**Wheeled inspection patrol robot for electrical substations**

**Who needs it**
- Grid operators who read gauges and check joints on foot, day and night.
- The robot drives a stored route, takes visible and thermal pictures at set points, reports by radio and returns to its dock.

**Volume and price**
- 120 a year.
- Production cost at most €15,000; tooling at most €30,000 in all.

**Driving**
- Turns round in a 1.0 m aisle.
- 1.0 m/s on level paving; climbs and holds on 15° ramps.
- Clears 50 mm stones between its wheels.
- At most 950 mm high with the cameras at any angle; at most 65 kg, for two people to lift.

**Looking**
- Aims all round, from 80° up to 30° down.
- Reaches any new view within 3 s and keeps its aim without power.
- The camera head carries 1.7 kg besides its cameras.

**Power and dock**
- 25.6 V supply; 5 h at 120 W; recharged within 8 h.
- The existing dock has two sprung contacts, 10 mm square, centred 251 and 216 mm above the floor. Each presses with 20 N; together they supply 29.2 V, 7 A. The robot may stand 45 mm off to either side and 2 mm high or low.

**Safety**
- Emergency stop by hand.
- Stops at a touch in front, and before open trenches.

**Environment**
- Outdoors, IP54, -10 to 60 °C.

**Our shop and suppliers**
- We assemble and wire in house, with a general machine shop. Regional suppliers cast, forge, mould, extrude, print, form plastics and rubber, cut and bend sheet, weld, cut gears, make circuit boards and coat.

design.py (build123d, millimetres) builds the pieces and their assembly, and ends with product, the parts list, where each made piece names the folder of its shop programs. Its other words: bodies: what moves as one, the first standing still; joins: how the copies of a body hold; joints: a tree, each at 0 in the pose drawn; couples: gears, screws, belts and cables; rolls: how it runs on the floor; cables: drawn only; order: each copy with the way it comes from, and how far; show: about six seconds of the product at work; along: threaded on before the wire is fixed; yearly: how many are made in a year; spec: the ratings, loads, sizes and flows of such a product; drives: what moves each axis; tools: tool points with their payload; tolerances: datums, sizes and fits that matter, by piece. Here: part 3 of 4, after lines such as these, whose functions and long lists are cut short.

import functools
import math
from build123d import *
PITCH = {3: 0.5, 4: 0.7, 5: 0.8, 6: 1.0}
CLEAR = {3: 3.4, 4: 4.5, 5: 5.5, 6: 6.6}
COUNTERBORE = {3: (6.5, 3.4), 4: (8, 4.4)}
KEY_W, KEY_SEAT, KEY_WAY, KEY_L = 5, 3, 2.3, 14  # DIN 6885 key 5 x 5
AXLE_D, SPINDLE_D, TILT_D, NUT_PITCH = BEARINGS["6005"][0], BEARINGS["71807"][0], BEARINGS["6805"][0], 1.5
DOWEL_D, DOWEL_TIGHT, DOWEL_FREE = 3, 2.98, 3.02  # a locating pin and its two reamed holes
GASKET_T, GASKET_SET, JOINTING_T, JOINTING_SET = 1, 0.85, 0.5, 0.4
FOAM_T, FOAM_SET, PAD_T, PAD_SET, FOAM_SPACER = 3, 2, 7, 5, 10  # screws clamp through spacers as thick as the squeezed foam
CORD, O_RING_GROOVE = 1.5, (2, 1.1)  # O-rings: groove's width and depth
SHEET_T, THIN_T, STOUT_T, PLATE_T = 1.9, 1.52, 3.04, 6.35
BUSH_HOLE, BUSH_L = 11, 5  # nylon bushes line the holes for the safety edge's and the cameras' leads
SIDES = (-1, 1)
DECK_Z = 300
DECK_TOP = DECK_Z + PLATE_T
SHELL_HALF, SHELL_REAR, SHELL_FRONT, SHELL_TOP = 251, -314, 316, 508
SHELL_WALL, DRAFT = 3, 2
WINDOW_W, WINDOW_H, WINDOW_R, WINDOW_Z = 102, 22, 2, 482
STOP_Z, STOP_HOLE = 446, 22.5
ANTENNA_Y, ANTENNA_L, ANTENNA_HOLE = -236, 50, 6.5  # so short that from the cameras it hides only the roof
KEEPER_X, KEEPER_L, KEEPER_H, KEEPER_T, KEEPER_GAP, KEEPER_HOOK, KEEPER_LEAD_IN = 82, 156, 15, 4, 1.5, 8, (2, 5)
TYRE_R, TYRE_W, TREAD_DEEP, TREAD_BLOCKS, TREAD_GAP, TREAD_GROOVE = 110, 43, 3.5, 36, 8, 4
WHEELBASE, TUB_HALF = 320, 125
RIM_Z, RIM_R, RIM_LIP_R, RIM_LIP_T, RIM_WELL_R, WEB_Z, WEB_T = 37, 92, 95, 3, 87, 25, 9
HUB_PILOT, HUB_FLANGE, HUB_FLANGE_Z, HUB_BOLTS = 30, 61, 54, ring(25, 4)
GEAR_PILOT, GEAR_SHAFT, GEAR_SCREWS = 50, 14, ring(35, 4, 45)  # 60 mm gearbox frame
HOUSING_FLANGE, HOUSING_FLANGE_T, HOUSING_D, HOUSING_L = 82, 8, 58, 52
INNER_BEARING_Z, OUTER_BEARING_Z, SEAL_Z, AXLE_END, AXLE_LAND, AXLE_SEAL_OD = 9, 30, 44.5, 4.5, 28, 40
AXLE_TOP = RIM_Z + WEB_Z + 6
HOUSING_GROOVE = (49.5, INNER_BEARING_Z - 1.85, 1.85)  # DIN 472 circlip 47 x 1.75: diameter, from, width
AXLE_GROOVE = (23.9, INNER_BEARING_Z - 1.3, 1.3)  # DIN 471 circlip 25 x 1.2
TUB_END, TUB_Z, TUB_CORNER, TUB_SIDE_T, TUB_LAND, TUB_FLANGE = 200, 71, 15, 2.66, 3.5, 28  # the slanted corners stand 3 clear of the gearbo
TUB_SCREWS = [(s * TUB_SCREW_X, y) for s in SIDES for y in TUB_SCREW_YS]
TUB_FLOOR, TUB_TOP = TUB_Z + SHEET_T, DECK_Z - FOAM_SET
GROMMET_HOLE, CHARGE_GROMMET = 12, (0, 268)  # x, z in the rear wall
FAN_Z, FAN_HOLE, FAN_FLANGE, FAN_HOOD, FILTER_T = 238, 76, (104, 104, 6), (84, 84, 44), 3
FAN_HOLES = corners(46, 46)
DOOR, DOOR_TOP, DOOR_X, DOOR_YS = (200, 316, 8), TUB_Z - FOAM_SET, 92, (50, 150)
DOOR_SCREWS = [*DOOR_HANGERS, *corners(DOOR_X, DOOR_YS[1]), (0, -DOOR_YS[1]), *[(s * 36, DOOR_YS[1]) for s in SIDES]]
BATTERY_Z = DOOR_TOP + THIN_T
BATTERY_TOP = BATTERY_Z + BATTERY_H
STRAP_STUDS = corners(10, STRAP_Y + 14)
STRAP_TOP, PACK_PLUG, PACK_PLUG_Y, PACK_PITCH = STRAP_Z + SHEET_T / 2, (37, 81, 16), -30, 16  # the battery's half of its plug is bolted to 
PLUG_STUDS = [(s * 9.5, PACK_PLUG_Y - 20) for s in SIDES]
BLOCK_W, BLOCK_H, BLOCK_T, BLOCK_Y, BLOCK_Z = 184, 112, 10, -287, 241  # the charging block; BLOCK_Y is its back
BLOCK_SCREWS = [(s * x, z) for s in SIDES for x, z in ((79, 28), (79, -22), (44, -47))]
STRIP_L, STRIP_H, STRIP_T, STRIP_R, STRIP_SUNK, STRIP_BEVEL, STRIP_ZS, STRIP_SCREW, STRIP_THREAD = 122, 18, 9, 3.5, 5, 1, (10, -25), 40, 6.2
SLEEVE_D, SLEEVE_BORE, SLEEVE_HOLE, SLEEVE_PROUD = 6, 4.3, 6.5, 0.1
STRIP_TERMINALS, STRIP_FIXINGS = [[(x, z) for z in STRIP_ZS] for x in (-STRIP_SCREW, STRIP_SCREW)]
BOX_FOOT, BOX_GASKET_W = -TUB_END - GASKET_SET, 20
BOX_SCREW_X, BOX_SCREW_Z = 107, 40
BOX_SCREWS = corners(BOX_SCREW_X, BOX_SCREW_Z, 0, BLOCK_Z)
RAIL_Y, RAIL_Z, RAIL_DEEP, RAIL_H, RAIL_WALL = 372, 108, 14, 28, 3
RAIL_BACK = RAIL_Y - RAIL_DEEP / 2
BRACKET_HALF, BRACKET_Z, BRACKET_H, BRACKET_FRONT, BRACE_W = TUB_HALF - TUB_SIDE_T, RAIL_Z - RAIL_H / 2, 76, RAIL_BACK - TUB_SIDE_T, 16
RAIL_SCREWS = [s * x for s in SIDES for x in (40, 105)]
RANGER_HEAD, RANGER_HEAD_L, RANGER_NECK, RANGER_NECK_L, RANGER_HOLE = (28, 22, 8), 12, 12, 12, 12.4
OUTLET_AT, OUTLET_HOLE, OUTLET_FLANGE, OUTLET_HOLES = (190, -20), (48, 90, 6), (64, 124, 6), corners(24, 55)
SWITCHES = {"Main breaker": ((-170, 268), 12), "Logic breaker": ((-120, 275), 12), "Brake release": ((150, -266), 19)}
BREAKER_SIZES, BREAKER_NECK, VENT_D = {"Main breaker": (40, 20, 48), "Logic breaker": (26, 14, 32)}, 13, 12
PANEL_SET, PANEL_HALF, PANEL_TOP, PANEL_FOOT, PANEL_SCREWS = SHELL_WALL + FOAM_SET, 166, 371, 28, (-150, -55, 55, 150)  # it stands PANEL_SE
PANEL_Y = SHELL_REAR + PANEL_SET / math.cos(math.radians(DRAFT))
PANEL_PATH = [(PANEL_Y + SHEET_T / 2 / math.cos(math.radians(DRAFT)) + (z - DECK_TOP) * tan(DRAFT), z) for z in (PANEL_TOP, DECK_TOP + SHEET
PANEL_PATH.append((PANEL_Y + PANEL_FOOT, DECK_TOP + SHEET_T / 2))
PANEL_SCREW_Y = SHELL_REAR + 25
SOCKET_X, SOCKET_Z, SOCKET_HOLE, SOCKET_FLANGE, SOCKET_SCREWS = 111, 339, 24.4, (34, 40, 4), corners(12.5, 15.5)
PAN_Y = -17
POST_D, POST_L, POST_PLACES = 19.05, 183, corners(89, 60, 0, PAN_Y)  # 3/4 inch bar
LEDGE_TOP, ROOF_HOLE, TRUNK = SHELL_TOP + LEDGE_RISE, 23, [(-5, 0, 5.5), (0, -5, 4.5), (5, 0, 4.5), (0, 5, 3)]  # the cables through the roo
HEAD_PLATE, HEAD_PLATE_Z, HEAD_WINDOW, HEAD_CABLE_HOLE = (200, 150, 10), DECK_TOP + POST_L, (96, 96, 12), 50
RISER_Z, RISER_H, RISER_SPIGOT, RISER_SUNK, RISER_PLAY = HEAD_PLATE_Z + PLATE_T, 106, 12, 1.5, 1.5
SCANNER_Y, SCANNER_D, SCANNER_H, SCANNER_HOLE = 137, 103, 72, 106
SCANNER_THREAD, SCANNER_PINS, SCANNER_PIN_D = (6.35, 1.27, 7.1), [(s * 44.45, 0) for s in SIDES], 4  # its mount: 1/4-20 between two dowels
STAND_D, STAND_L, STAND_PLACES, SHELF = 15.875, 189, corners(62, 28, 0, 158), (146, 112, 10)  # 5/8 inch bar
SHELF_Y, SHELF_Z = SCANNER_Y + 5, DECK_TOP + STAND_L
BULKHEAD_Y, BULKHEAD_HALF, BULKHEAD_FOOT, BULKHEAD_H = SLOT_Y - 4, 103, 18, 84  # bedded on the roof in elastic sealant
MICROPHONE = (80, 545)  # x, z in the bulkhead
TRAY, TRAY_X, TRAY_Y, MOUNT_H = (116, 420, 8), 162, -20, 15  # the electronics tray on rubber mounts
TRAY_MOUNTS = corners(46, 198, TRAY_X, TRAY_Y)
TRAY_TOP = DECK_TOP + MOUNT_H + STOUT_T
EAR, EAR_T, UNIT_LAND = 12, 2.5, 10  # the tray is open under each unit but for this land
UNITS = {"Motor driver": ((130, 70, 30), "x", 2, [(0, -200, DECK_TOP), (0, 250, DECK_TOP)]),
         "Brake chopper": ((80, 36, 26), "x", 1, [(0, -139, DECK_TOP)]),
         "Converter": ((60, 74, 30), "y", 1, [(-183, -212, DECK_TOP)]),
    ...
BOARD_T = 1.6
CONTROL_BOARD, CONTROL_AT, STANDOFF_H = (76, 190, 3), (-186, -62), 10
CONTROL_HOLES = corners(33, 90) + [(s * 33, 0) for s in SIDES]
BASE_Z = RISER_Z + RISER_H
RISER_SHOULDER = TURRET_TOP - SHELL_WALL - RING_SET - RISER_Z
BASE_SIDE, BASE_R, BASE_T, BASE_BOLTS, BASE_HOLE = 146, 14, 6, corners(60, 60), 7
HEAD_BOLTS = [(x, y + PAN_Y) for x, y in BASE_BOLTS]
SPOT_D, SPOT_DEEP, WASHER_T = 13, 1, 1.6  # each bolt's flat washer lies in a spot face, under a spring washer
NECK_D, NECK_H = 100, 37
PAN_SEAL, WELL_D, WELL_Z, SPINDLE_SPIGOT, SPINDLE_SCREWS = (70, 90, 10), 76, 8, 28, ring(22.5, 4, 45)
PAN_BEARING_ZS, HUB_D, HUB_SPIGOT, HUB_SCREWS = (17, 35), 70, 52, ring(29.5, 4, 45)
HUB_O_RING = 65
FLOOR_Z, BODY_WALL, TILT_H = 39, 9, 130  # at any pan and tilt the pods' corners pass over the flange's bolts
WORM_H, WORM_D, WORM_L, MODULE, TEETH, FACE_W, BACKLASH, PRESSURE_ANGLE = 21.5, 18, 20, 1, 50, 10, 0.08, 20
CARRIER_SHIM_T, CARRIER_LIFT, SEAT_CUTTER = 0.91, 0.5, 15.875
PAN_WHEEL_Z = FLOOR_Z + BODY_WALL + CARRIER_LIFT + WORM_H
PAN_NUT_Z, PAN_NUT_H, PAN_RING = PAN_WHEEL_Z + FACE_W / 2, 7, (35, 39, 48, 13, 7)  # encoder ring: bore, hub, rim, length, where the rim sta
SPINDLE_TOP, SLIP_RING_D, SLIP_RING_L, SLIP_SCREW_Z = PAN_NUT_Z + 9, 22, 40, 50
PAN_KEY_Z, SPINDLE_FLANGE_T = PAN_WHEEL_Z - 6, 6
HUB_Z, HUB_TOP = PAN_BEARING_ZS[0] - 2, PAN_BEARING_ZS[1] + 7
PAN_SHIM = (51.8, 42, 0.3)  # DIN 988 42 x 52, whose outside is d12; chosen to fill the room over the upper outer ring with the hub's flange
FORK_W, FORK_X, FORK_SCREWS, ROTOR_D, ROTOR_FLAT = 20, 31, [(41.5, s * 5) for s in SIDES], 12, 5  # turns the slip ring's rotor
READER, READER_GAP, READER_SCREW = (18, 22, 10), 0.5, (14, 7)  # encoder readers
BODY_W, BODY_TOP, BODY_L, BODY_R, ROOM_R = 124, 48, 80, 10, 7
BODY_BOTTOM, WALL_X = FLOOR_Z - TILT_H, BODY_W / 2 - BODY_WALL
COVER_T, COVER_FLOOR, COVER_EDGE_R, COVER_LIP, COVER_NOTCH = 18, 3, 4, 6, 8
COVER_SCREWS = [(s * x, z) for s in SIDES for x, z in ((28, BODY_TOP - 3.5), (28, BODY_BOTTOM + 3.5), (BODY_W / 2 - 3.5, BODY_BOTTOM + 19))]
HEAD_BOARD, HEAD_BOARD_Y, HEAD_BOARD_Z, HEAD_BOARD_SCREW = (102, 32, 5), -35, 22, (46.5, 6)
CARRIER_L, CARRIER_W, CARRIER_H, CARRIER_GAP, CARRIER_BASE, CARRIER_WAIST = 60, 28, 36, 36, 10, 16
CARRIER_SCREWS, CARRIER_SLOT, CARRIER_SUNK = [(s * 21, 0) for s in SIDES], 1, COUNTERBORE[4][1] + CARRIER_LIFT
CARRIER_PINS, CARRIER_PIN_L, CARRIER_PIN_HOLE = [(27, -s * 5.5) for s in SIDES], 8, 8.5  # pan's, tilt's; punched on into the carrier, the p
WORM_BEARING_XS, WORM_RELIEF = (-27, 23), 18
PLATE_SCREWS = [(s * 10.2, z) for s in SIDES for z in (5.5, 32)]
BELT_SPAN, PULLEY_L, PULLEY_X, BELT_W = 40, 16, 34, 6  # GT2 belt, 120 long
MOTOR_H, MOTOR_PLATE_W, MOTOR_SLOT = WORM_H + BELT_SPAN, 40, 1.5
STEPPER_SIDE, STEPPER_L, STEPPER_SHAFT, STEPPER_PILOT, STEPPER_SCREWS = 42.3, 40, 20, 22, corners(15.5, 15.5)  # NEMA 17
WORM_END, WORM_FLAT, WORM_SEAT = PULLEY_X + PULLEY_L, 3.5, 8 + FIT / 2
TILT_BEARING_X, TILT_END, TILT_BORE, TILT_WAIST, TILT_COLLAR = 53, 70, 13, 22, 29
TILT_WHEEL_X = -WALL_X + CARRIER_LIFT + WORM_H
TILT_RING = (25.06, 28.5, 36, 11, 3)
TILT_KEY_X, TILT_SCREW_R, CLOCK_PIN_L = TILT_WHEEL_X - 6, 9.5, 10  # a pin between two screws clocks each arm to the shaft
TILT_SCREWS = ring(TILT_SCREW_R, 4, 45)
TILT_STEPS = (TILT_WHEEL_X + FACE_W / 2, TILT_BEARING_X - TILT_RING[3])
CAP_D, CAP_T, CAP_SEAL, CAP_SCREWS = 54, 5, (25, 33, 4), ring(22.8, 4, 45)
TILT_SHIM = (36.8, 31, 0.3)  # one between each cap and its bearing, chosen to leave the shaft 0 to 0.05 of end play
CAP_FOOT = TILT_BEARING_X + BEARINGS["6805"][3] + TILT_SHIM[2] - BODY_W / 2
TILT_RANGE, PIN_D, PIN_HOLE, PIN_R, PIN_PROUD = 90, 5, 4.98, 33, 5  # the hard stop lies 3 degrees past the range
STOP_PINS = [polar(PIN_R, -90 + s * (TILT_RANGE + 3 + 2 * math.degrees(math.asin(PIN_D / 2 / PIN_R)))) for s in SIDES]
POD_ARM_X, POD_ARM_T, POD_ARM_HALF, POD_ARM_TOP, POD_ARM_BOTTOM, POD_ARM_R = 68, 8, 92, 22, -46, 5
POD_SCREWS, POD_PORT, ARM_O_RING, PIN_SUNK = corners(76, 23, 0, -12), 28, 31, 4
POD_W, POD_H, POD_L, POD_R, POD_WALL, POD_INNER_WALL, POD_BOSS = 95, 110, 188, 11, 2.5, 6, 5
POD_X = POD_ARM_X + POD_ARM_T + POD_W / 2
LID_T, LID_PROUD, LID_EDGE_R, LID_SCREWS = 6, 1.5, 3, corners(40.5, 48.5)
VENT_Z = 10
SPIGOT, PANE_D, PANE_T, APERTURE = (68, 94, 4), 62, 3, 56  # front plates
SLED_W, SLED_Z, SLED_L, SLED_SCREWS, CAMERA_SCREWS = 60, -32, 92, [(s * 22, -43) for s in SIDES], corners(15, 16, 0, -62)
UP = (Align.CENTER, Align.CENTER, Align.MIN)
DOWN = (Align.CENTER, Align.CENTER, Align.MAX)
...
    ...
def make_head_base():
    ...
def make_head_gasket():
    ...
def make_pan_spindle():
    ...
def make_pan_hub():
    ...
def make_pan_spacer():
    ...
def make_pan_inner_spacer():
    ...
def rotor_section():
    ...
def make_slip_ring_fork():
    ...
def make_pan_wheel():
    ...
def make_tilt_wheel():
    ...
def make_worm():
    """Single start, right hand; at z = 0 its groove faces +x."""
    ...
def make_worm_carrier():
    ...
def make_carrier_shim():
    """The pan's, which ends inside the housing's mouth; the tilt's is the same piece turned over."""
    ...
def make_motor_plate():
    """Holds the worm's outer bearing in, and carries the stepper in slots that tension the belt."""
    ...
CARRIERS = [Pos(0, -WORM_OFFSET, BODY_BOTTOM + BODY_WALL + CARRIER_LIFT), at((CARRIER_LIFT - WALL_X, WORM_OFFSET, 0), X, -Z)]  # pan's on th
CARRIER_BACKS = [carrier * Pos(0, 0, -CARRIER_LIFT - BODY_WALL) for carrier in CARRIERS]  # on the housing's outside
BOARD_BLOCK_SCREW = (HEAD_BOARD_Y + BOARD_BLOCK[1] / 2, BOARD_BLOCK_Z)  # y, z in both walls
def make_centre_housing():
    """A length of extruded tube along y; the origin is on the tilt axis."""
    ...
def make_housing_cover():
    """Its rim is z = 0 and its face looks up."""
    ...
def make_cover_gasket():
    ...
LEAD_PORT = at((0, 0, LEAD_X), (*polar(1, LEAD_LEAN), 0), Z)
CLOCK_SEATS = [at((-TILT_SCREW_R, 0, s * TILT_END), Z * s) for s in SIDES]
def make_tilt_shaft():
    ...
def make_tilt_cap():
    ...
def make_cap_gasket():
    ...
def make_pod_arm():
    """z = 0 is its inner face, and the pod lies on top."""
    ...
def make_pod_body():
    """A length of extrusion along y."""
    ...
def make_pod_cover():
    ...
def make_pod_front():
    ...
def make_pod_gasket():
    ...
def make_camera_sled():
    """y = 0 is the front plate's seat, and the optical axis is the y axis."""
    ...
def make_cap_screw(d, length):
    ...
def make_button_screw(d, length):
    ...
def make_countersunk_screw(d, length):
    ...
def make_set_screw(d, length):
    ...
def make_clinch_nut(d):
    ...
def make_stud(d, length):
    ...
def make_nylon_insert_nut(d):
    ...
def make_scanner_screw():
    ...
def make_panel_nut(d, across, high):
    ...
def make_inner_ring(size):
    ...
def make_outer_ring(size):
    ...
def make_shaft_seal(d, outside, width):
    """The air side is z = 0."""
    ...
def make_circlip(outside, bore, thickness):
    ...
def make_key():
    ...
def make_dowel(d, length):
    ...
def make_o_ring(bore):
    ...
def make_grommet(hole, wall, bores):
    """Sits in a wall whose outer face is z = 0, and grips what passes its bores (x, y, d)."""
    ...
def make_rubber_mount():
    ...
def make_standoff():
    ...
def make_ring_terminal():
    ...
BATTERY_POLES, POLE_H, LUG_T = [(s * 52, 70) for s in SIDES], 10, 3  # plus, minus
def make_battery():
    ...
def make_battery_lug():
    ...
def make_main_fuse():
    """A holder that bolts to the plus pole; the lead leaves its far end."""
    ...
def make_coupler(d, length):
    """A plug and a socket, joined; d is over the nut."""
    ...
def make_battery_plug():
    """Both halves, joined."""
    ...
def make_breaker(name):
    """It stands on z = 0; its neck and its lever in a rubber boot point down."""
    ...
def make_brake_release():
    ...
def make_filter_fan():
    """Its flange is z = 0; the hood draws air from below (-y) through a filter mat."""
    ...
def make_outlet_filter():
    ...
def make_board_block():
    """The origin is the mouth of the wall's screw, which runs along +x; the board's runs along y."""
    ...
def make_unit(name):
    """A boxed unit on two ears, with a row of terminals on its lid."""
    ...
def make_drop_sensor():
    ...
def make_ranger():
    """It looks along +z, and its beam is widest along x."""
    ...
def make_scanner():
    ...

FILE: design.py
def make_microphone():
    return turned([(12, -14), (12, 0), (16, 0), (16, 3), (14, 4)])


def make_stop_button():
    with BuildPart() as body:
        add(turned([(22, -16), (22, 0), (28, 0), (28, 3), (24, 4), (24, 9), (26, 9), (26, 12), (14, 12), (14, 16)]))
        with Locations((0, 0, -16)):
            Box(15, 15, 24, align=DOWN)  # two opening contacts
    return body.part


def make_stop_button_head():
    return turned([(20, 16), (34, 18), (36, 20), (36, 23), (33, 26), (25, 28), (12, 29)])


def make_power_button():
    with BuildPart() as button:
        add(turned([(20, -32), (20, -18), (25, -18), (25, 0), (31, 0), (31, 1), (28, 2.5)]))
        add(tube(22, 19.5, 1, 1.5), mode=Mode.SUBTRACT)
    return button.part


def make_socket():
    with BuildPart() as socket:
        extrude(slab(*SOCKET_FLANGE[:2], 4), SOCKET_FLANGE[2])
        add(turned([(24, -26), (24, 0), (25, 0), (25, 8), (22, 8), (22, 14)]))
        with Locations((0, 0, 14)):
            Hole(8.5, 9)
        with Locations(*SOCKET_SCREWS):
            Hole(CLEAR[3] / 2)
    return socket.part


def make_network_socket():
    with BuildPart() as socket:
        add(make_socket())
        with Locations((0, 10, 8)):
            Box(9, 8, 6, align=UP, mode=Mode.SUBTRACT)  # the notch for the plug's latch
        with BuildSketch(Plane.XY.offset(5)):  # the RJ45 jack
            Rectangle(11.9, 7)
            Rectangle(6, 6, align=(Align.CENTER, Align.MIN))
        extrude(amount=-14, mode=Mode.SUBTRACT)
    return socket.part


SOCKET_CAP = ([(24, 0), (24, 10), (19, 13)], [(22, 0), (22, 6), (0, 6), (0, 13)])


def make_closed_cap():
    """On its socket, with its strap in a loop back to the flange."""
    with BuildPart() as cap:
        with BuildLine():
            ThreePointArc((0, 11, 17), (0, 28, 20), (0, 18, SOCKET_FLANGE[2]))
        with BuildSketch(cap.pending_edges[0] ^ 0):
            Circle(1.2)
        sweep()
        split(bisect_by=Plane.XY.offset(SOCKET_FLANGE[2]))
        with Locations((0, 0, 8)):
            add(turned(*SOCKET_CAP))
    return cap.part


def make_hanging_cap():
    """Off its socket, hanging by its strap from the flange."""
    with BuildPart() as cap:
        with Locations((-4, -14, SOCKET_FLANGE[2])):
            Box(4, 2, 9.5, align=(Align.CENTER, Align.MAX, Align.MIN))
        with Locations((-4, -14, SOCKET_FLANGE[2] + 9.5)):
            Box(4, 20, 2, align=(Align.CENTER, Align.MAX, Align.MIN))
        with Locations((-4, -44, 6.5)):
            add(turned(*SOCKET_CAP))
    return cap.part


def make_antenna():
    """A collar, a sleeve that narrows to the whip, and a cap on the tip."""
    cap = ANTENNA_L - 15
    return turned([(6.35, -12), (6.35, 0), (12, 0), (12, 12), (11, 12.5), (12, 14), (12, 20), (9.5, 26), (9.5, cap), (10.5, cap), (10.5, ANTENNA_L - 4), (8.5, ANTENNA_L - 1.2), (4, ANTENNA_L)])


def make_display():
    with BuildPart() as display:
        extrude(slab(WINDOW_W + 12, WINDOW_H + 8, 2), -9)
    return display.part


def make_encoder_ring(bore, hub, rim, length, start):
    return turned([(hub, 0), (hub, start), (rim, start), (rim, start + 6), *[(hub, z) for z in (start + 6, length) if length > start + 6]], [(bore, 0), (bore, length)])


def make_encoder_reader():
    """Its sensing face is x = 0."""
    with BuildPart() as reader:
        Box(*READER, align=(Align.MIN, Align.CENTER, Align.MIN))
        with Locations(*[(READER_SCREW[0], s * READER_SCREW[1]) for s in SIDES]):
            Hole(3 / 2, 7)
    return reader.part


def make_lock_nut():
    with BuildPart() as nut:
        add(tube(48, SPINDLE_D, PAN_NUT_H))
        with PolarLocations(24, 4, start_angle=45):
            Box(4, 5, 3 * PAN_NUT_H, mode=Mode.SUBTRACT)
    return nut.part


def make_slip_ring():
    with BuildPart() as case:
        Cylinder(SLIP_RING_D / 2, SLIP_RING_L, align=DOWN)
        Hole(ROTOR_D / 2 + 0.1, 30)
    return case.part


def make_slip_ring_rotor():
    with BuildPart() as rotor:
        Cylinder(ROTOR_D / 2, 29.8, align=DOWN)
        extrude(rotor_section(), 7)
    return rotor.part


def make_stepper():
    with BuildPart() as motor:
        Box(STEPPER_SIDE, STEPPER_SIDE, STEPPER_L, align=DOWN)
        chamfer(motor.edges().filter_by(Axis.Z), 4.5)
        Cylinder(STEPPER_PILOT / 2, 2, align=UP)
        Hole(5.2 / 2, 7)
        with Locations(*STEPPER_SCREWS):
            Hole(3 / 2, 4.5)
    return motor.part


def make_stepper_shaft():
    with BuildPart() as shaft:
        add(turned([(5, -6.8), (5, STEPPER_SHAFT)]))
        with Locations((2, 0, STEPPER_SHAFT)):
            Box(1, 5, 15, align=(Align.MIN, Align.CENTER, Align.MAX), mode=Mode.SUBTRACT)
    return shaft.part


PULLEY_D, PULLEY_SCREW_Z, BELT_Z = 12.22, 12, 1.5  # GT2, 20 teeth, over the tips


def make_pulley(bore):
    with BuildPart() as pulley:
        add(turned([(16, 0), (16, 1), (PULLEY_D, 1), (PULLEY_D, 8), (16, 8), (16, PULLEY_L)], [(bore, 0), (bore, PULLEY_L)]))
        with Locations(at((8, 0, PULLEY_SCREW_Z), X)):
            Hole(3 / 2, 8)
    return pulley.part


def make_belt():
    with BuildPart() as belt:
        with BuildSketch():
            SlotCenterToCenter(BELT_SPAN, PULLEY_D + 1.3)
            SlotCenterToCenter(BELT_SPAN, PULLEY_D, mode=Mode.SUBTRACT)
        extrude(amount=BELT_W)
    return belt.part


def make_vent():
    with BuildPart() as vent:
        add(turned([(VENT_D, -7), (VENT_D, 0), (19, 0), (19, 4), (16, 6)]))
    return vent.part


def make_zoom_camera():
    with BuildPart() as camera:
        with Locations((0, -26, SLED_Z)):
            Box(52, 76, 60, align=(Align.CENTER, Align.MAX, Align.MIN))
        with Locations(at((0, -26, 0), Y)):
            Cylinder(24, 24, align=UP)
        with Locations(at((0, -2, 0), Y)):
            Hole(20, 3)
        with Locations(*[(x, y, SLED_Z) for x, y in CAMERA_SCREWS]):
            Hole(3 / 2, 6)
    return camera.part


def make_thermal_camera():
    with BuildPart() as camera:
        with Locations((0, -40, SLED_Z)):
            Box(44, 44, 54, align=(Align.CENTER, Align.MAX, Align.MIN))
        with Locations(at((0, -40, 0), Y)):
            add(turned([(36, 0), (36, 20), (48, 22), (48, 38)]))
        with Locations(at((0, -2, 0), Y)):
            Hole(18, 3)
        with Locations(*[(x, y, SLED_Z) for x, y in CAMERA_SCREWS]):
            Hole(3 / 2, 6)
    return camera.part


def make_pane():
    return turned([(PANE_D, 0), (PANE_D, PANE_T)])


# ================================================================ places
WHEEL_NAMES = ["front left", "front right", "rear left", "rear right"]
WHEEL_SPOTS = [(s, k * WHEELBASE / 2) for k in (1, -1) for s in SIDES]
STATIONS = [at((s * TUB_HALF, y, TYRE_R), X * s, Z) for s, y in WHEEL_SPOTS]
TURNS = [Rot(0, 0, 180), Rot(0, 0, 0)]  # left, right
BLOCK = at((0, BLOCK_Y, BLOCK_Z), -Y)
EAR_PHONE = at((MICROPHONE[0], BULKHEAD_Y + THIN_T / 2, MICROPHONE[1]), Y)
FAN = at((0, TUB_END, FAN_Z), Y, -X)
OUTLET = at((*OUTLET_AT, DECK_Z), -Z)
KEEPERS = [Pos(s * KEEPER_X, PANEL_PATH[0][0] + SHEET_T / 2, PANEL_TOP) for s in SIDES]
RELEASE = at((*SWITCHES["Brake release"][0], DECK_Z), -Z)
CONTROL = Pos(*CONTROL_AT, DECK_TOP + STANDOFF_H)
HEAD = Pos(0, PAN_Y, BASE_Z)
SPINDLE = HEAD * Rot(0, 0, -90)
TILT = HEAD * Pos(0, 0, TILT_H)
SHAFT = TILT * at((0, 0, 0), X, Z)
MODULES = [TILT * carrier for carrier in CARRIERS]
CARRIER_SHIMS = [module * at((0, 0, -CARRIER_SHIM_T / 2), -Z * s) for module, s in zip(MODULES, SIDES)]
WORMS = [m * at((0, 0, WORM_H), X) for m in MODULES]
PLATES = [m * at((CARRIER_L / 2, 0, 0), X) for m in MODULES]
STEPPERS = [p * Pos(0, MOTOR_H, 0) for p in PLATES]
CAPS = [TILT * at((s * BODY_W / 2, 0, 0), X * s) for s in SIDES]
COVERS = [TILT * at((0, s * (BODY_L / 2 + GASKET_SET), 0), Y * s, -X * s) for s in SIDES]  # rear, front
HEAD_BOARD_AT = TILT * at((0, HEAD_BOARD_Y, HEAD_BOARD_Z), -Y)
BOARD_BLOCKS = [TILT * at((s * WALL_X, *BOARD_BLOCK_SCREW), Z, -X * s) for s in SIDES]
ARMS = [TILT * at((s * POD_ARM_X, 0, 0), X * s, Y * s) for s in SIDES]
PODS = [TILT * Pos(s * POD_X, 0, 0) for s in SIDES]
BACKS, FRONTS = ([p * at((0, s * (POD_L / 2 + GASKET_SET), 0), Y * s, -X * s) for p in PODS] for s in SIDES)
SLEDS = [p * Pos(0, POD_L / 2 + GASKET_SET, 0) for p in PODS]
READERS = [HEAD * Pos(-PAN_RING[2] / 2 - READER_GAP, 0, FLOOR_Z + BODY_WALL) * Rot(0, 0, 180), TILT * at((WALL_X, 0, -TILT_RING[2] / 2 - READER_GAP), -X, -Z)]


def spread(places, points, z=0, way=Z):
    """Each point on each place, at height z and facing that way."""
    return [place * at((*point, z), way) for place in places for point in points]


def lifted(places, z, way=Z):
    return spread(places, [(0, 0)], z, way)


def copies(shape, places):
    return [place * shape for place in places]


WORLD = [Location()]
WORM_BEARINGS = [w * Pos(0, 0, x) for w in WORMS for x in WORM_BEARING_XS]
WHEEL_BEARINGS = [s * Pos(0, 0, z) for s in STATIONS for z in (INNER_BEARING_Z, OUTER_BEARING_Z)]
PAN_BEARINGS = [HEAD * Pos(0, 0, z) for z in PAN_BEARING_ZS]
TILT_BEARINGS = lifted(CAPS, TILT_BEARING_X - BODY_W / 2)
WORM_PULLEYS, MOTOR_PULLEYS = lifted(WORMS, PULLEY_X), lifted(STEPPERS, PULLEY_X - CARRIER_L / 2)
POLES = spread(WORLD, BATTERY_POLES, BATTERY_TOP + POLE_H)
# The head's three leads lie in loops in the turret; their couplers come up through its hole when the head is lifted.
LOOP_Z, TRUNK_PLACES = (LEDGE_TOP + 60, LEDGE_TOP + 21), [(x, PAN_Y + y) for x, y, _ in TRUNK]
LOOP_ENDS = [(s * 48, PAN_Y - 100) for s in (-1, 0, 1)]
COUPLERS = [at(((a + c) / 2, (b + d) / 2, LOOP_Z[0]), (c - a, d - b, 0), Z) for (a, b), (c, d) in zip(TRUNK_PLACES, LOOP_ENDS)]
VIDEO_YS, VIDEO_Z = (44, 30), 32.5  # each camera's Ethernet lead meets the slip ring's in a small coupler behind the front cover

if __name__ == "__main__":
    assembly = Compound(children=[
        make_tub_floor(),  # Tub floor-1
        *copies(make_tub_side(), [turn * Pos(TUB_HALF, 0, 0) for turn in TURNS]),  # Tub side
        make_bumper_bracket(),  # Bumper bracket-1
        at((0, BRACKET_FRONT, RAIL_Z), Y, -X) * make_bumper_plate(),  # Bumper plate-1
        *copies(make_bumper_wing(), [at((0, 0, RAIL_Z), Z * s, X * s) for s in SIDES]),  # Bumper wing
        *copies(make_clinch_nut(5), spread(WORLD, DOOR_SCREWS, TUB_FLOOR)),  # Floor clinch nut
        *copies(make_clinch_nut(5), spread(WORLD, TUB_SCREWS, TUB_TOP - TUB_SIDE_T, -Z)),  # Flange clinch nut
        *copies(make_clinch_nut(5), [at((x, SHEET_T - TUB_END, z), Y) for x, z in BOX_SCREWS]),  # Wall clinch nut
        at((CHARGE_GROMMET[0], -TUB_END, CHARGE_GROMMET[1]), -Y) * make_grommet(GROMMET_HOLE, SHEET_T, [(2 * s, 0, 3.2) for s in SIDES]),  # Charge grommet-1
        *copies(make_grommet(GROMMET_HOLE, SHEET_T, [(0, 0, 4)]), BUMPER_GROMMETS),  # Bumper grommet
        *copies(make_ranger(), FRONT_RANGERS + REAR_RANGERS),  # Ranger
        *copies(make_panel_nut(RANGER_NECK, 15, 3), lifted(FRONT_RANGERS, -TUB_SIDE_T) + lifted(REAR_RANGERS, -SHEET_T)),  # Ranger nut
        *copies(make_clinch_nut(4), spread([FAN], FAN_HOLES, -SHEET_T, -Z)),  # Fan clinch nut
        FAN * make_filter_fan(),  # Filter fan-1
        *copies(make_button_screw(4, 8), spread([FAN], FAN_HOLES, FILTER_T) + spread([OUTLET], OUTLET_HOLES, FILTER_T)),  # Filter screw
        *copies(make_gear_motor(), STATIONS),  # Gear motor
        *copies(make_gear_motor_shaft(), STATIONS),  # Gear motor shaft
        *copies(make_housing_gasket(), STATIONS),  # Housing gasket
        *copies(make_bearing_housing(), STATIONS),  # Bearing housing
        *copies(make_cap_screw(5, 20), spread(STATIONS, GEAR_SCREWS, HOUSING_FLANGE_T)),  # Housing screw
        *copies(make_shaft_seal(AXLE_LAND, AXLE_SEAL_OD, 7), lifted(STATIONS, SEAL_Z + 7, -Z)),  # Axle seal
        *copies(make_outer_ring("6005"), WHEEL_BEARINGS),  # Wheel bearing outer
        *copies(make_inner_ring("6005"), WHEEL_BEARINGS),  # Wheel bearing inner
        *copies(make_axle_spacer(), lifted(STATIONS, INNER_BEARING_Z + 12)),  # Axle spacer
        *copies(make_circlip(HOUSING_GROOVE[0], 42, 1.75), lifted(STATIONS, INNER_BEARING_Z - 1.75)),  # Housing circlip
        *copies(make_circlip(30, AXLE_GROOVE[0], 1.2), lifted(STATIONS, INNER_BEARING_Z - 1.2)),  # Axle circlip
        *copies(make_axle(), STATIONS),  # Axle
        *copies(make_hub_cap(), lifted(STATIONS, AXLE_TOP)),  # Hub cap
        *copies(make_rim(), lifted(STATIONS, RIM_Z)),  # Rim
        *copies(make_tyre(), lifted(STATIONS, RIM_Z)),  # Tyre
        *copies(make_cap_screw(6, 16), spread(STATIONS, HUB_BOLTS, RIM_Z + WEB_Z + WEB_T)),  # Wheel bolt
        Pos(0, 0, DOOR_TOP - SHEET_T) * make_battery_door(),  # Battery door-1
        Pos(0, 0, DOOR_TOP) * make_battery_tray(),  # Battery tray-1
        Pos(0, 0, TUB_Z - FOAM_T) * make_door_gasket(),  # Door gasket-1
        *copies(tube(FOAM_SPACER, CLEAR[5], FOAM_SET), spread(WORLD, DOOR_SCREWS, DOOR_TOP) + spread(WORLD, TUB_SCREWS, TUB_TOP)),  # Gasket spacer
        *copies(make_button_screw(5, 8), spread(WORLD, DOOR_SCREWS, DOOR_TOP - SHEET_T, -Z)),  # Door screw
        Pos(0, 0, BATTERY_Z) * make_battery(),  # Battery-1
        POLES[0] * make_main_fuse(),  # Main fuse-1
        POLES[1] * make_battery_lug(),  # Battery lug-1
        *copies(make_cap_screw(6, 12), lifted(POLES, LUG_T)),  # Pole screw
        Pos(0, 0, STRAP_TOP) * make_battery_plug(),  # Battery plug-1
        *copies(make_stud(3, 25), spread(WORLD, PLUG_STUDS, STRAP_TOP - SHEET_T)),  # Plug stud
        *copies(make_nylon_insert_nut(3), spread(WORLD, PLUG_STUDS, STRAP_TOP + PACK_PLUG[2])),  # Plug nut
        Pos(0, 0, BATTERY_TOP + PAD_SET - PAD_T) * make_battery_pad(),  # Battery pad-1
        make_battery_strap(),  # Battery strap-1
        *copies(make_stud(5, 12), spread(WORLD, STRAP_STUDS, DOOR_TOP - SHEET_T)),  # Strap stud
        *copies(make_nylon_insert_nut(5), spread(WORLD, STRAP_STUDS, DOOR_TOP + SHEET_T)),  # Strap nut
        *copies(make_clinch_nut(5), [at((x, BRACKET_FRONT, RAIL_Z), -Y) for x in RAIL_SCREWS]),  # Bumper clinch nut
        Pos(0, RAIL_Y, RAIL_Z) * make_bumper_rail(),  # Bumper rail-1
        *copies(make_button_screw(5, 8), [at((x, RAIL_BACK + RAIL_WALL, RAIL_Z), Y) for x in RAIL_SCREWS]),  # Rail screw
        Pos(0, RAIL_Y, RAIL_Z) * make_safety_edge(),  # Safety edge-1
        *copies(make_box_gasket(), [at((s * BOX_SCREW_X, -TUB_END, BLOCK_Z), -Y) for s in SIDES]),  # Box gasket
        make_charging_box(),  # Charging box-1
        *copies(make_clinch_nut(4), spread([BLOCK], BLOCK_SCREWS, -THIN_T, -Z)),  # Box clinch nut
        *copies(make_button_screw(5, 8), [at((x, BOX_FOOT - THIN_T, z), -Y) for x, z in BOX_SCREWS]),  # Box screw
        BLOCK * make_charging_block(),  # Charging block-1
        *copies(make_button_screw(4, 10), spread([BLOCK], BLOCK_SCREWS, BLOCK_T - COUNTERBORE[4][1])),  # Block screw
        *copies(make_charging_strip(), spread([BLOCK], [(0, z) for z in STRIP_ZS], BLOCK_T - STRIP_SUNK)),  # Charging strip
        *copies(make_contact_sleeve(), spread([BLOCK], STRIP_TERMINALS, -SLEEVE_PROUD)),  # Contact sleeve
        *copies(make_ring_terminal(), spread([BLOCK], STRIP_TERMINALS, -SLEEVE_PROUD, -Z)),  # Ring terminal
        *copies(make_cap_screw(4, 10), spread([BLOCK], STRIP_TERMINALS, -SLEEVE_PROUD - 0.8, -Z) + spread([BLOCK], STRIP_FIXINGS, 0, -Z)),  # Strip screw
        Pos(0, 0, TUB_TOP) * make_tub_gasket(),  # Tub gasket-1
        Pos(0, 0, DECK_Z) * make_deck(),  # Deck-1
        Pos(0, 0, DECK_TOP) * make_skirt_seal(),  # Skirt seal-1
        *copies(make_cap_screw(5, 14), spread(WORLD, TUB_SCREWS, DECK_TOP)),  # Deck screw
        *copies(make_sensor_gasket(), lifted(DROP_TURNS, DECK_Z - GASKET_T)),  # Sensor gasket
        *copies(make_drop_sensor(), lifted(DROP_TURNS, DECK_Z - GASKET_SET)),  # Drop sensor
        *copies(make_cap_screw(4, 12), spread(WORLD, DROP_SCREWS, DECK_TOP)),  # Sensor screw
        OUTLET * make_outlet_filter(),  # Outlet filter-1
        Pos(*SWITCHES["Main breaker"][0], DECK_TOP) * make_breaker("Main breaker"),  # Main breaker-1
        Pos(*SWITCHES["Main breaker"][0], DECK_Z) * make_panel_nut(12, 16, 4),  # Main breaker nut-1
        Pos(*SWITCHES["Logic breaker"][0], DECK_TOP) * make_breaker("Logic breaker"),  # Logic breaker-1
        Pos(*SWITCHES["Logic breaker"][0], DECK_Z) * make_panel_nut(12, 16, 4),  # Logic breaker nut-1
        RELEASE * make_brake_release(),  # Brake release-1
        RELEASE * Pos(0, 0, -PLATE_T) * make_panel_nut(19, 22, 3),  # Brake release nut-1
        make_rear_panel(),  # Rear panel-1
        make_panel_sealant(),  # Panel sealant-1
        rear_wall(DECK_TOP + 0.1, PANEL_Y) * make_panel_gasket(),  # Panel gasket-1
        *copies(make_cap_screw(4, 8), spread(WORLD, [(x, PANEL_SCREW_Y) for x in PANEL_SCREWS], DECK_TOP + SHEET_T)),  # Panel screw
        SOCKETS[0] * make_socket(),  # Charge socket-1
        SOCKETS[0] * make_closed_cap(),  # Charge socket cap-1
        SOCKETS[1] * make_network_socket(),  # Network socket-1
        SOCKETS[1] * make_hanging_cap(),  # Network socket cap-1
        *copies(make_clinch_nut(3), spread(SOCKETS, SOCKET_SCREWS, -SHEET_T, -Z)),  # Socket clinch nut
        *copies(make_button_screw(3, 8), spread(SOCKETS, SOCKET_SCREWS, SOCKET_FLANGE[2])),  # Socket screw
        POWER * make_power_button(),  # Power button-1
        POWER * Pos(0, 0, -SHEET_T) * make_panel_nut(25, 29, 3),  # Power button nut-1
        *copies(make_unit("Motor driver"), [Pos(p) for p in UNITS["Motor driver"][3]]),  # Motor driver
        Pos(UNITS["Brake chopper"][3][0]) * make_unit("Brake chopper"),  # Brake chopper-1
        Pos(UNITS["Converter"][3][0]) * make_unit("Converter"),  # Converter-1
        Pos(UNITS["Contactor"][3][0]) * make_unit("Contactor"),  # Contactor-1
        Pos(UNITS["Busbar"][3][0]) * make_unit("Busbar"),  # Busbar-1
        Pos(UNITS["Edge relay"][3][0]) * make_unit("Edge relay"),  # Edge relay-1
        Pos(UNITS["Inertial unit"][3][0]) * make_unit("Inertial unit"),  # Inertial unit-1
        Pos(UNITS["Lead fuse"][3][0]) * make_unit("Lead fuse"),  # Lead fuse-1
        *copies(make_cap_screw(4, 8), spread(WORLD, unit_screws(DECK_TOP), DECK_TOP + EAR_T)),  # Deck unit screw with thread lock
        *copies(make_standoff(), spread(WORLD, STANDOFFS, DECK_TOP)),  # Standoff
        CONTROL * make_control_board(),  # Control board-1
        *copies(make_cap_screw(3, 6), spread([CONTROL], CONTROL_HOLES, BOARD_T)),  # Control board screw
        *copies(make_rubber_mount(), spread(WORLD, TRAY_MOUNTS, DECK_TOP)),  # Rubber mount
        Pos(0, 0, DECK_TOP + MOUNT_H) * make_electronics_tray(),  # Electronics tray-1
        *copies(make_clinch_nut(4), spread(WORLD, unit_screws(TRAY_TOP), TRAY_TOP - STOUT_T, -Z)),  # Tray clinch nut
        *copies(make_cap_screw(4, 8), spread(WORLD, TRAY_MOUNTS, TRAY_TOP)),  # Tray screw
        Pos(UNITS["Computer"][3][0]) * make_unit("Computer"),  # Computer-1
        Pos(UNITS["Ethernet switch"][3][0]) * make_unit("Ethernet switch"),  # Ethernet switch-1
        Pos(UNITS["Radio"][3][0]) * make_unit("Radio"),  # Radio-1
        *copies(make_cap_screw(4, 8), spread(WORLD, unit_screws(TRAY_TOP), TRAY_TOP + EAR_T)),  # Tray unit screw with thread lock
        *copies(make_head_post(), spread(WORLD, POST_PLACES, DECK_TOP)),  # Head post
        *copies(make_scanner_post(), spread(WORLD, STAND_PLACES, DECK_TOP)),  # Scanner post
        *copies(make_cap_screw(6, 16), spread(WORLD, POST_PLACES + STAND_PLACES, DECK_Z, -Z) + spread(WORLD, HEAD_BOLTS, HEAD_PLATE_Z, -Z)),  # Post foot screw
        Pos(0, 0, HEAD_PLATE_Z) * make_head_plate(),  # Head plate-1
        *copies(make_head_riser(), spread(WORLD, HEAD_BOLTS, RISER_Z)),  # Head riser
        Pos(0, 0, SHELF_Z) * make_scanner_shelf(),  # Scanner shelf-1
        *copies(make_button_screw(6, 16), spread(WORLD, POST_PLACES, HEAD_PLATE_Z + PLATE_T) + spread(WORLD, STAND_PLACES, SHELF_Z + PLATE_T)),  # Post top screw
        Pos(0, SCANNER_Y, SHELF_Z + PLATE_T) * make_scanner(),  # Laser scanner-1
        *copies(make_dowel(SCANNER_PIN_D, 10), spread([Pos(0, SCANNER_Y)], SCANNER_PINS, SHELF_Z)),  # Scanner pin
        at((0, SCANNER_Y, SHELF_Z), -Z) * make_scanner_screw(),  # Scanner screw-1
        make_shell(),  # Shell-1
        *copies(make_grommet(ROOF_HOLE, SHELL_WALL, [(0, 0, POST_D)]), spread(WORLD, HEAD_BOLTS, LEDGE_TOP)),  # Post grommet
        Pos(0, PAN_Y, LEDGE_TOP) * make_grommet(ROOF_HOLE, SHELL_WALL, TRUNK),  # Trunk grommet-1
        Pos(0, SCANNER_Y, LEDGE_TOP) * make_scanner_seal(),  # Scanner seal-1
        *copies(make_shell_lug(), [Pos(x, y, DECK_TOP) * TURNS[x > 0] for x, y in SIDE_LUGS]),  # Shell lug
        *copies(make_rear_lug(), [at((x, y, DECK_TOP), Z, -Y) for x, y in REAR_LUGS]),  # Rear lug
        *copies(make_panel_keeper(), KEEPERS),  # Panel keeper

        *copies(tube(6, 5, 8, -8), spread(WORLD, LUG_PLACES, DECK_TOP, -Z)),  # Lug insert
        *copies(make_cap_screw(5, 14), spread(WORLD, LUG_PLACES, DECK_Z, -Z)),  # Shell screw
        rear_wall(WINDOW_Z) * make_display_window(),  # Display window-1
        rear_wall(WINDOW_Z) * Pos(0, 0, -SHELL_WALL) * make_display(),  # Display-1
        rear_wall(STOP_Z) * make_stop_button(),  # Stop button-1
        rear_wall(STOP_Z) * make_stop_button_head(),  # Stop button head-1
        rear_wall(STOP_Z) * Pos(0, 0, -SHELL_WALL - THIN_T) * make_stop_plate(),  # Stop plate-1
        rear_wall(STOP_Z) * Pos(0, 0, -SHELL_WALL - THIN_T) * make_panel_nut(22, 26, 4),  # Stop button nut-1
        Pos(0, ANTENNA_Y, SHELL_TOP) * make_antenna(),  # Antenna-1
        Pos(0, ANTENNA_Y, SHELL_TOP - SHELL_WALL) * make_panel_nut(6.35, 10, 3),  # Antenna nut-1
        make_bulkhead(),  # Bulkhead-1
        EAR_PHONE * make_microphone(),  # Microphone-1
        EAR_PHONE * Pos(0, 0, -THIN_T) * make_panel_nut(12, 15, 3),  # Microphone nut-1
        COUPLERS[0] * make_coupler(15, 52),  # Head coupler-1
        *copies(make_coupler(10, 44), COUPLERS[1:]),  # Video coupler
        *copies(make_turret_pad(), spread(WORLD, HEAD_BOLTS, RISER_Z + RISER_SHOULDER)),  # Turret pad
        make_turret(),  # Turret-1
        HEAD * Pos(0, 0, -FOAM_T) * make_head_gasket(),  # Head gasket-1
        HEAD * make_head_base(),  # Head base-1
        *copies(tube(12, 6.4, WASHER_T), spread([HEAD], BASE_BOLTS, BASE_T - SPOT_DEEP)),  # Head washer
        *copies(make_circlip(11.8, 6.1, WASHER_T), spread([HEAD], BASE_BOLTS, BASE_T - SPOT_DEEP + WASHER_T)),  # Head spring washer
        *copies(make_cap_screw(6, 16), spread([HEAD], BASE_BOLTS, BASE_T - SPOT_DEEP + 2 * WASHER_T)),  # Head bolt
        HEAD * at((0, 0, NECK_H), -Z) * make_shaft_seal(*PAN_SEAL),  # Pan seal-1
        SPINDLE * make_pan_spindle(),  # Pan spindle-1
        *copies(make_cap_screw(4, 8), spread([HEAD], SPINDLE_SCREWS, COUNTERBORE[4][1], -Z)),  # Spindle screw
        HEAD * Pos(0, 0, SPINDLE_TOP) * make_slip_ring(),  # Slip ring-1
        HEAD * Pos(0, 0, SPINDLE_TOP) * make_slip_ring_rotor(),  # Slip ring rotor-1
        SPINDLE * at((SLIP_RING_D / 2 + 5, 0, SLIP_SCREW_Z), X) * make_set_screw(3, 5),  # Slip ring screw-1
        *copies(make_inner_ring("71807"), PAN_BEARINGS),  # Pan bearing inner
        *copies(make_outer_ring("71807"), PAN_BEARINGS),  # Pan bearing outer
        PAN_BEARINGS[0] * Pos(0, 0, 7) * make_pan_spacer(),  # Pan spacer-1
        PAN_BEARINGS[0] * Pos(0, 0, 7) * make_pan_inner_spacer(),  # Pan inner spacer-1
        HEAD * make_pan_hub(),  # Pan hub-1
        HEAD * Pos(0, 0, HUB_TOP) * tube(*PAN_SHIM),  # Pan shim-1
        HEAD * Pos(0, 0, FLOOR_Z + O_RING_GROOVE[1] / 2) * make_o_ring(HUB_O_RING),  # Hub O-ring-1
        *copies(make_cap_screw(4, 25), spread([HEAD], HUB_SCREWS, HUB_Z + COUNTERBORE[4][1], -Z)),  # Hub screw
        HEAD * Pos(0, 0, HUB_TOP) * make_encoder_ring(*PAN_RING),  # Pan encoder ring-1
        *copies(make_key(), [SPINDLE * Pos(SPINDLE_D / 2 - KEY_SEAT, 0, PAN_KEY_Z), SHAFT * Pos(TILT_D / 2 - KEY_SEAT, 0, TILT_KEY_X)]),  # Key
        SPINDLE * Pos(0, 0, PAN_WHEEL_Z) * make_pan_wheel(),  # Pan worm wheel-1
        HEAD * Pos(0, 0, PAN_NUT_Z) * make_lock_nut(),  # Lock nut-1
        HEAD * make_slip_ring_fork(),  # Slip ring fork-1
        *copies(make_clinch_nut(3), spread([HEAD], FORK_SCREWS, FLOOR_Z + BODY_WALL + SHEET_T)),  # Fork clinch nut
        *copies(make_cap_screw(3, 10), spread([HEAD], FORK_SCREWS, FLOOR_Z + COUNTERBORE[3][1], -Z)),  # Fork screw
        TILT * make_centre_housing(),  # Centre housing-1
        *copies(make_encoder_reader(), READERS),  # Encoder reader
        *copies(make_cap_screw(3, 10), spread(READERS, [(READER_SCREW[0], s * READER_SCREW[1]) for s in SIDES], COUNTERBORE[3][1] - BODY_WALL, -Z)),  # Reader screw
        *copies(make_worm_carrier(), MODULES),  # Worm carrier
        *copies(make_carrier_shim(), CARRIER_SHIMS),  # Carrier shim
        *copies(make_cap_screw(4, 10), spread([TILT * back for back in CARRIER_BACKS], CARRIER_SCREWS, CARRIER_SUNK, -Z)),  # Carrier screw
        *copies(make_dowel(DOWEL_D, CARRIER_PIN_L), [shim * Pos(*CARRIER_PINS[0], -CARRIER_PIN_L / 2) for shim in CARRIER_SHIMS]),  # Carrier pin
        *copies(make_worm(), WORMS),  # Worm
        *copies(make_inner_ring("608"), WORM_BEARINGS),  # Worm bearing inner
        *copies(make_outer_ring("608"), WORM_BEARINGS),  # Worm bearing outer
        *copies(make_motor_plate(), PLATES),  # Motor plate
        *copies(make_cap_screw(3, 8), spread(PLATES, PLATE_SCREWS, STOUT_T)),  # Motor plate screw
        *copies(make_stepper(), STEPPERS),  # Stepper motor
        *copies(make_stepper_shaft(), STEPPERS),  # Stepper shaft
        *copies(make_cap_screw(3, 6), spread(STEPPERS, STEPPER_SCREWS, STOUT_T)),  # Stepper screw
        *copies(make_pulley(8), WORM_PULLEYS),  # Worm pulley
        *copies(make_pulley(5), MOTOR_PULLEYS),  # Motor pulley
        *copies(make_set_screw(3, 4), [p * at((flat + 4, 0, PULLEY_SCREW_Z), X) for places, flat in ((WORM_PULLEYS, WORM_FLAT), (MOTOR_PULLEYS, 2)) for p in places]),  # Pulley screw
        *copies(make_belt(), [p * Pos(0, BELT_SPAN / 2, BELT_Z) * Rot(0, 0, 90) for p in WORM_PULLEYS]),  # Belt
        SHAFT * make_tilt_shaft(),  # Tilt shaft-1
        *copies(make_dowel(DOWEL_D, CLOCK_PIN_L), [SHAFT * seat * Pos(0, 0, -CLOCK_PIN_L / 2) for seat in CLOCK_SEATS]),  # Clock pin
        *copies(tube(BUSH_HOLE + 0.08, BUSH_HOLE - 2, BUSH_L), [SHAFT * LEAD_PORT * Pos(0, 0, TILT_BORE / 2), at((0, BRACKET_FRONT, RAIL_Z), Y)]),  # Lead bush
        SHAFT * Pos(0, 0, TILT_WHEEL_X) * make_tilt_wheel(),  # Tilt worm wheel-1
        SHAFT * Pos(0, 0, TILT_STEPS[1]) * make_encoder_ring(*TILT_RING),  # Tilt encoder ring-1
        *copies(make_inner_ring("6805"), TILT_BEARINGS),  # Tilt bearing inner
        *copies(make_outer_ring("6805"), TILT_BEARINGS),  # Tilt bearing outer
        *copies(tube(*TILT_SHIM), lifted(CAPS, CAP_FOOT, -Z)),  # Tilt shim
        *copies(make_cap_gasket(), lifted(CAPS, -JOINTING_SET)),  # Cap gasket
        *copies(make_tilt_cap(), CAPS),  # Tilt cap
        *copies(make_shaft_seal(*CAP_SEAL), lifted(CAPS, CAP_T, -Z)),  # Tilt seal
        *copies(make_countersunk_screw(3, 12), spread(CAPS, CAP_SCREWS, CAP_T)),  # Cap screw
        *copies(make_dowel(PIN_D, BODY_WALL + PIN_PROUD), spread(CAPS[1:], STOP_PINS, -BODY_WALL)),  # Stop pin
        *copies(make_cover_gasket(), lifted(COVERS, -GASKET_SET)),  # Cover gasket
        *copies(make_housing_cover(), COVERS),  # Housing cover
        *copies(make_cap_screw(3, 12), spread(COVERS, COVER_SCREWS, COVER_LIP)),  # Cover screw
        *copies(make_board_block(), BOARD_BLOCKS),  # Board block
        *copies(make_countersunk_screw(3, 16), [block * at((-BODY_WALL, 0, 0), -X) for block in BOARD_BLOCKS]),  # Board block screw
        *copies(make_coupler(7, 24), [TILT * at((10, y, VIDEO_Z), X) for y in VIDEO_YS]),  # Camera coupler
        HEAD_BOARD_AT * make_head_board(),  # Head board-1
        *copies(make_cap_screw(3, 6), spread([HEAD_BOARD_AT], HEAD_BOARD_HOLES, BOARD_T)),  # Head board screw
        *copies(make_pod_arm(), ARMS),  # Pod arm
        *copies(make_dowel(PIN_D, 16), spread(ARMS, [(0, -PIN_R)], -PIN_PROUD)),  # Arm pin
        *copies(make_cap_screw(3, 12), spread(ARMS, TILT_SCREWS, POD_ARM_T)),  # Shaft screw
        *copies(make_o_ring(ARM_O_RING), lifted(ARMS, POD_ARM_T - O_RING_GROOVE[1] / 2)),  # Pod O-ring
        *copies(make_pod_body(), [p * turn for p, turn in zip(PODS, TURNS)]),  # Pod body
        *copies(make_cap_screw(4, 10), spread(ARMS, POD_SCREWS, COUNTERBORE[4][1], -Z)),  # Pod screw
        *copies(make_vent(), [p * at((s * POD_W / 2, 0, VENT_Z), X * s) for p, s in zip(PODS, SIDES)]),  # Vent
        *copies(make_pod_gasket(), lifted(BACKS + FRONTS, -GASKET_SET)),  # Pod gasket
        *copies(make_pod_cover(), BACKS),  # Pod cover
        *copies(make_pod_front(), FRONTS),  # Pod front
        *copies(make_countersunk_screw(3, 12), spread(BACKS + FRONTS, LID_SCREWS, LID_T)),  # Lid screw
        FRONTS[0] * Pos(0, 0, LID_T - PANE_T - 1) * make_pane(),  # Glass window-1
        FRONTS[1] * Pos(0, 0, LID_T - PANE_T - 1) * make_pane(),  # Germanium window-1
        *copies(make_camera_sled(), SLEDS),  # Camera sled
        *copies(make_cap_screw(3, 8), spread(FRONTS, SLED_SCREWS, -SPIGOT[2] - STOUT_T, -Z)),  # Sled screw
        SLEDS[0] * make_zoom_camera(),  # Zoom camera-1
        SLEDS[1] * make_thermal_camera(),  # Thermal camera-1
        *copies(make_cap_screw(3, 8), spread(SLEDS, CAMERA_SCREWS, SLED_Z - STOUT_T, -Z)),  # Camera screw
    ])


# ================================================================ product
def n(name, *numbers):
    return [f"{name}-{k}" for k in numbers]


def some(name, count, batch=0):
    """The copies of one batch: the first count of them, the second, and so on."""
    return n(name, *range(batch * count + 1, (batch + 1) * count + 1))


def xyz(v):
    return [round(c, 3) for c in Vector(v)]


def point(place, *local):
    return xyz((place * Pos(*local)).position)


def way(place, local):
    return Vector(point(place, *local)) - place.position


def made(name, material, finish, **more):
    return {name: {"folder": name.lower().replace(" ", "_"), "material": material, "finish": finish, **more}}


def bought(name, what, material, finish, grams, **more):
    return {name: {"bought": what, "material": material, "finish": finish, "grams": grams, **more}}


def standard(what, *names, finish="stainless steel"):
    return {name: {"bought": what, "finish": finish} for name in names}


def thread(d, start, end, male=False, pitch=None):
    return {"male": male, "d": d, "pitch": pitch or PITCH[d], "from": list(start), "to": list(end)}


def threads_at(d, places, z0, z1):
    return [thread(d, (x, y, z0), (x, y, z1)) for x, y in places]


def panel_part(name, what, material, finish, grams, d, pitch, length, nut):
    """A part that its own nut holds in a panel."""
    return {**bought(name, what, material, finish, grams, threads=[thread(d, (0, 0, 0), (0, 0, -length), True, pitch)]),
            **bought(f"{name} nut", what, "brass", "nickel", round(d * nut / 20, 1), threads=[thread(d, (0, 0, 0), (0, 0, -nut), False, pitch)])}


ALUMINIUM, BENT_ALUMINIUM, STEEL = "aluminium 6061-T6", "aluminium 5052-H32", "mild steel S235"
FOAM, JOINTING = "foam", "rubber NBR"  # closed-cell EPDM, self-adhesive on one side; aramid fibre bound in NBR
SHELL_PAINT, HEAD_PAINT, FRAME_PAINT = "#dedbd0 paint", "#26272d paint", "#1b1b1d paint"
GEAR_MOTOR = "right-angle planetary gear motor 60 mm, brushless 24 V 150 W 3000 rpm, 30:1, 100 rpm, 12 N m, Hall sensors, 1000-line encoder, spring brake 0.35 N m"
STEPPER = "NEMA stepper motor 17, 42 x 40, D shaft 5 x 20, 0.42 N m"
SLIP_RING = "capsule slip ring 22 x 40, 18 ways, 2 A, two channels of 100 Mbit Ethernet"
WORM_WHEEL = "throated worm wheel, module 1, 50 teeth, for an 18 mm worm of one start, right hand, bronze CuSn12, bore {} with keyway"
PAN_BEARING = "angular contact ball bearing 71807, 35 x 47 x 7, one of a matched pair, back to back, light preload, greased"
STOP_BUTTON = "metal emergency stop button 22 mm, 36 mm head, twist release, 2 NC, IP65"
CHARGE_SOCKET, NETWORK_SOCKET = "flanged power socket, 2 poles, 10 A, IP67, with cap", "flanged RJ45 socket, IP67, with cap"  # each has its own seal in its flange
CAMERA_THREADS = threads_at(3, CAMERA_SCREWS, SLED_Z, SLED_Z + 6)
PULLEY_THREAD = lambda bore: [thread(3, (8, 0, PULLEY_SCREW_Z), (bore / 2, 0, PULLEY_SCREW_Z))]

PIECES = {
    **made("Shell", "ASA", SHELL_PAINT), **made("Turret", "ASA", SHELL_PAINT), **made("Shell lug", "ASA", "white plastic"),
    **made("Rear lug", "ASA", "white plastic"), **made("Panel keeper", "ASA", "white plastic"),
    **made("Display window", "acrylic", "#17120f plastic"), **made("Scanner seal", "rubber EPDM", "black rubber"), **made("Panel gasket", FOAM, "black rubber"),
    **made("Stop plate", BENT_ALUMINIUM, "aluminium"), **made("Turret pad", "rubber EPDM", "black rubber"), **made("Sensor gasket", "rubber EPDM", "black rubber"),
    **made("Deck", ALUMINIUM, "#c8501e paint"),
    **made("Tub floor", STEEL, FRAME_PAINT), **made("Tub side", STEEL, FRAME_PAINT), **made("Battery tray", STEEL, FRAME_PAINT), **made("Battery strap", STEEL, "zinc steel"),
    **made("Battery door", STEEL, FRAME_PAINT), **made("Door gasket", FOAM, "black rubber"), **made("Housing gasket", JOINTING, "black rubber"),
    **made("Battery pad", FOAM, "black rubber"), **made("Tub gasket", FOAM, "black rubber"), **made("Box gasket", "rubber EPDM", "black rubber"),
    **made("Bearing housing", ALUMINIUM, "black anodised aluminium"), **made("Axle", "steel C45", "zinc steel"), **made("Axle spacer", ALUMINIUM, "aluminium"),
    **made("Hub cap", ALUMINIUM, "aluminium"), **made("Rim", ALUMINIUM, "aluminium"), **made("Tyre", "rubber NR", "black rubber"),
    **made("Bumper bracket", STEEL, FRAME_PAINT), **made("Bumper plate", STEEL, FRAME_PAINT), **made("Bumper wing", STEEL, FRAME_PAINT),
    **made("Bumper rail", "aluminium 6063-T6", "aluminium"),
    **made("Charging box", STEEL, FRAME_PAINT), **made("Charging block", "phenolic laminate", "black plastic"), **made("Charging strip", "brass C360", "brass"),
    **made("Contact sleeve", "brass C360", "brass"),
    **made("Rear panel", STEEL, FRAME_PAINT), **made("Electronics tray", BENT_ALUMINIUM, "aluminium"),
    **made("Head post", ALUMINIUM, "aluminium"), **made("Scanner post", ALUMINIUM, "aluminium"), **made("Head plate", ALUMINIUM, "aluminium"),
    **made("Head riser", ALUMINIUM, "aluminium"), **made("Scanner shelf", ALUMINIUM, "aluminium"), **made("Bulkhead", BENT_ALUMINIUM, FRAME_PAINT),
    **made("Control board", "FR4", "green"), **made("Head board", "FR4", "green"),
    **made("Head gasket", FOAM, "black rubber"), **made("Cap gasket", JOINTING, "black rubber"), **made("Head base", ALUMINIUM, HEAD_PAINT),
    **made("Pan spindle", "stainless steel 303", "stainless steel", threads=[thread(SPINDLE_D, (0, 0, PAN_NUT_Z), (0, 0, SPINDLE_TOP), True, NUT_PITCH)]),
    **made("Pan hub", ALUMINIUM, "black anodised aluminium"), **made("Pan spacer", "steel C45", "ground steel"), **made("Slip ring fork", STEEL, "zinc steel"),
    **made("Pan inner spacer", "steel C45", "ground steel"), **made("Worm", "steel C45", "steel"),
    **made("Worm carrier", ALUMINIUM, "aluminium"), **made("Carrier shim", BENT_ALUMINIUM, "aluminium"), **made("Motor plate", BENT_ALUMINIUM, "aluminium"),
    **made("Centre housing", "aluminium 6063-T6", HEAD_PAINT), **made("Housing cover", ALUMINIUM, HEAD_PAINT), **made("Cover gasket", "rubber EPDM", "black rubber"),
    **made("Tilt shaft", "stainless steel 303", "stainless steel"), **made("Tilt cap", ALUMINIUM, "black anodised aluminium"), **made("Pod arm", ALUMINIUM, HEAD_PAINT),
    **made("Pod body", "aluminium 6063-T6", HEAD_PAINT), **made("Pod cover", ALUMINIUM, HEAD_PAINT), **made("Pod front", ALUMINIUM, HEAD_PAINT),
    **made("Pod gasket", "rubber EPDM", "black rubber"), **made("Camera sled", BENT_ALUMINIUM, "aluminium"),

    **bought("Gear motor", GEAR_MOTOR, "aluminium", "dark grey paint", 2150, threads=threads_at(5, GEAR_SCREWS, -TUB_SIDE_T, -TUB_SIDE_T - 11)),
    **bought("Gear motor shaft", GEAR_MOTOR, "steel", "ground steel", 90),
    **bought("Stepper motor", STEPPER, "laminated steel", "black paint", 276, threads=threads_at(3, STEPPER_SCREWS, 0, -4.5)),
    **bought("Stepper shaft", STEPPER, "stainless steel 303", "ground steel", 4),
    **bought("Pan worm wheel", WORM_WHEEL.format(SPINDLE_D), "phosphor bronze", "bronze", 145), **bought("Tilt worm wheel", WORM_WHEEL.format(TILT_D), "phosphor bronze", "bronze", 205),
    **bought("Worm pulley", "timing pulley GT2, 20 teeth, bore 8", "aluminium", "aluminium", 5, threads=PULLEY_THREAD(8)),
    **bought("Motor pulley", "timing pulley GT2, 20 teeth, bore 5", "aluminium", "aluminium", 6, threads=PULLEY_THREAD(5)),
    **bought("Belt", "timing belt GT2, 6 wide, 120 long", "rubber", "black rubber", 1),
    **standard("BEARING 6005", "Wheel bearing inner", "Wheel bearing outer", finish="steel"),
    **standard("BEARING 6805", "Tilt bearing inner", "Tilt bearing outer", finish="steel"),
    **standard("BEARING 608", "Worm bearing inner", "Worm bearing outer", finish="steel"),
    **bought("Pan bearing inner", PAN_BEARING, "bearing steel", "steel", 10), **bought("Pan bearing outer", PAN_BEARING, "bearing steel", "steel", 19),
    **bought("Pan shim", "shim ring DIN 988 42 x 52 x 0.3, from a set of 0.1 to 1 in steps of 0.05", "steel", "steel", 1.7),
    **bought("Tilt shim", "shim ring 31 x 36.8 x 0.3, from a set of 0.1 to 1 in steps of 0.05", "steel", "steel", 0.7),
    **bought("Axle seal", "rotary shaft seal 28 x 40 x 7, type A, nbr", "rubber", "black rubber", 10),
    **bought("Pan seal", "rotary shaft seal 70 x 90 x 10, type A, nbr", "rubber", "black rubber", 45),
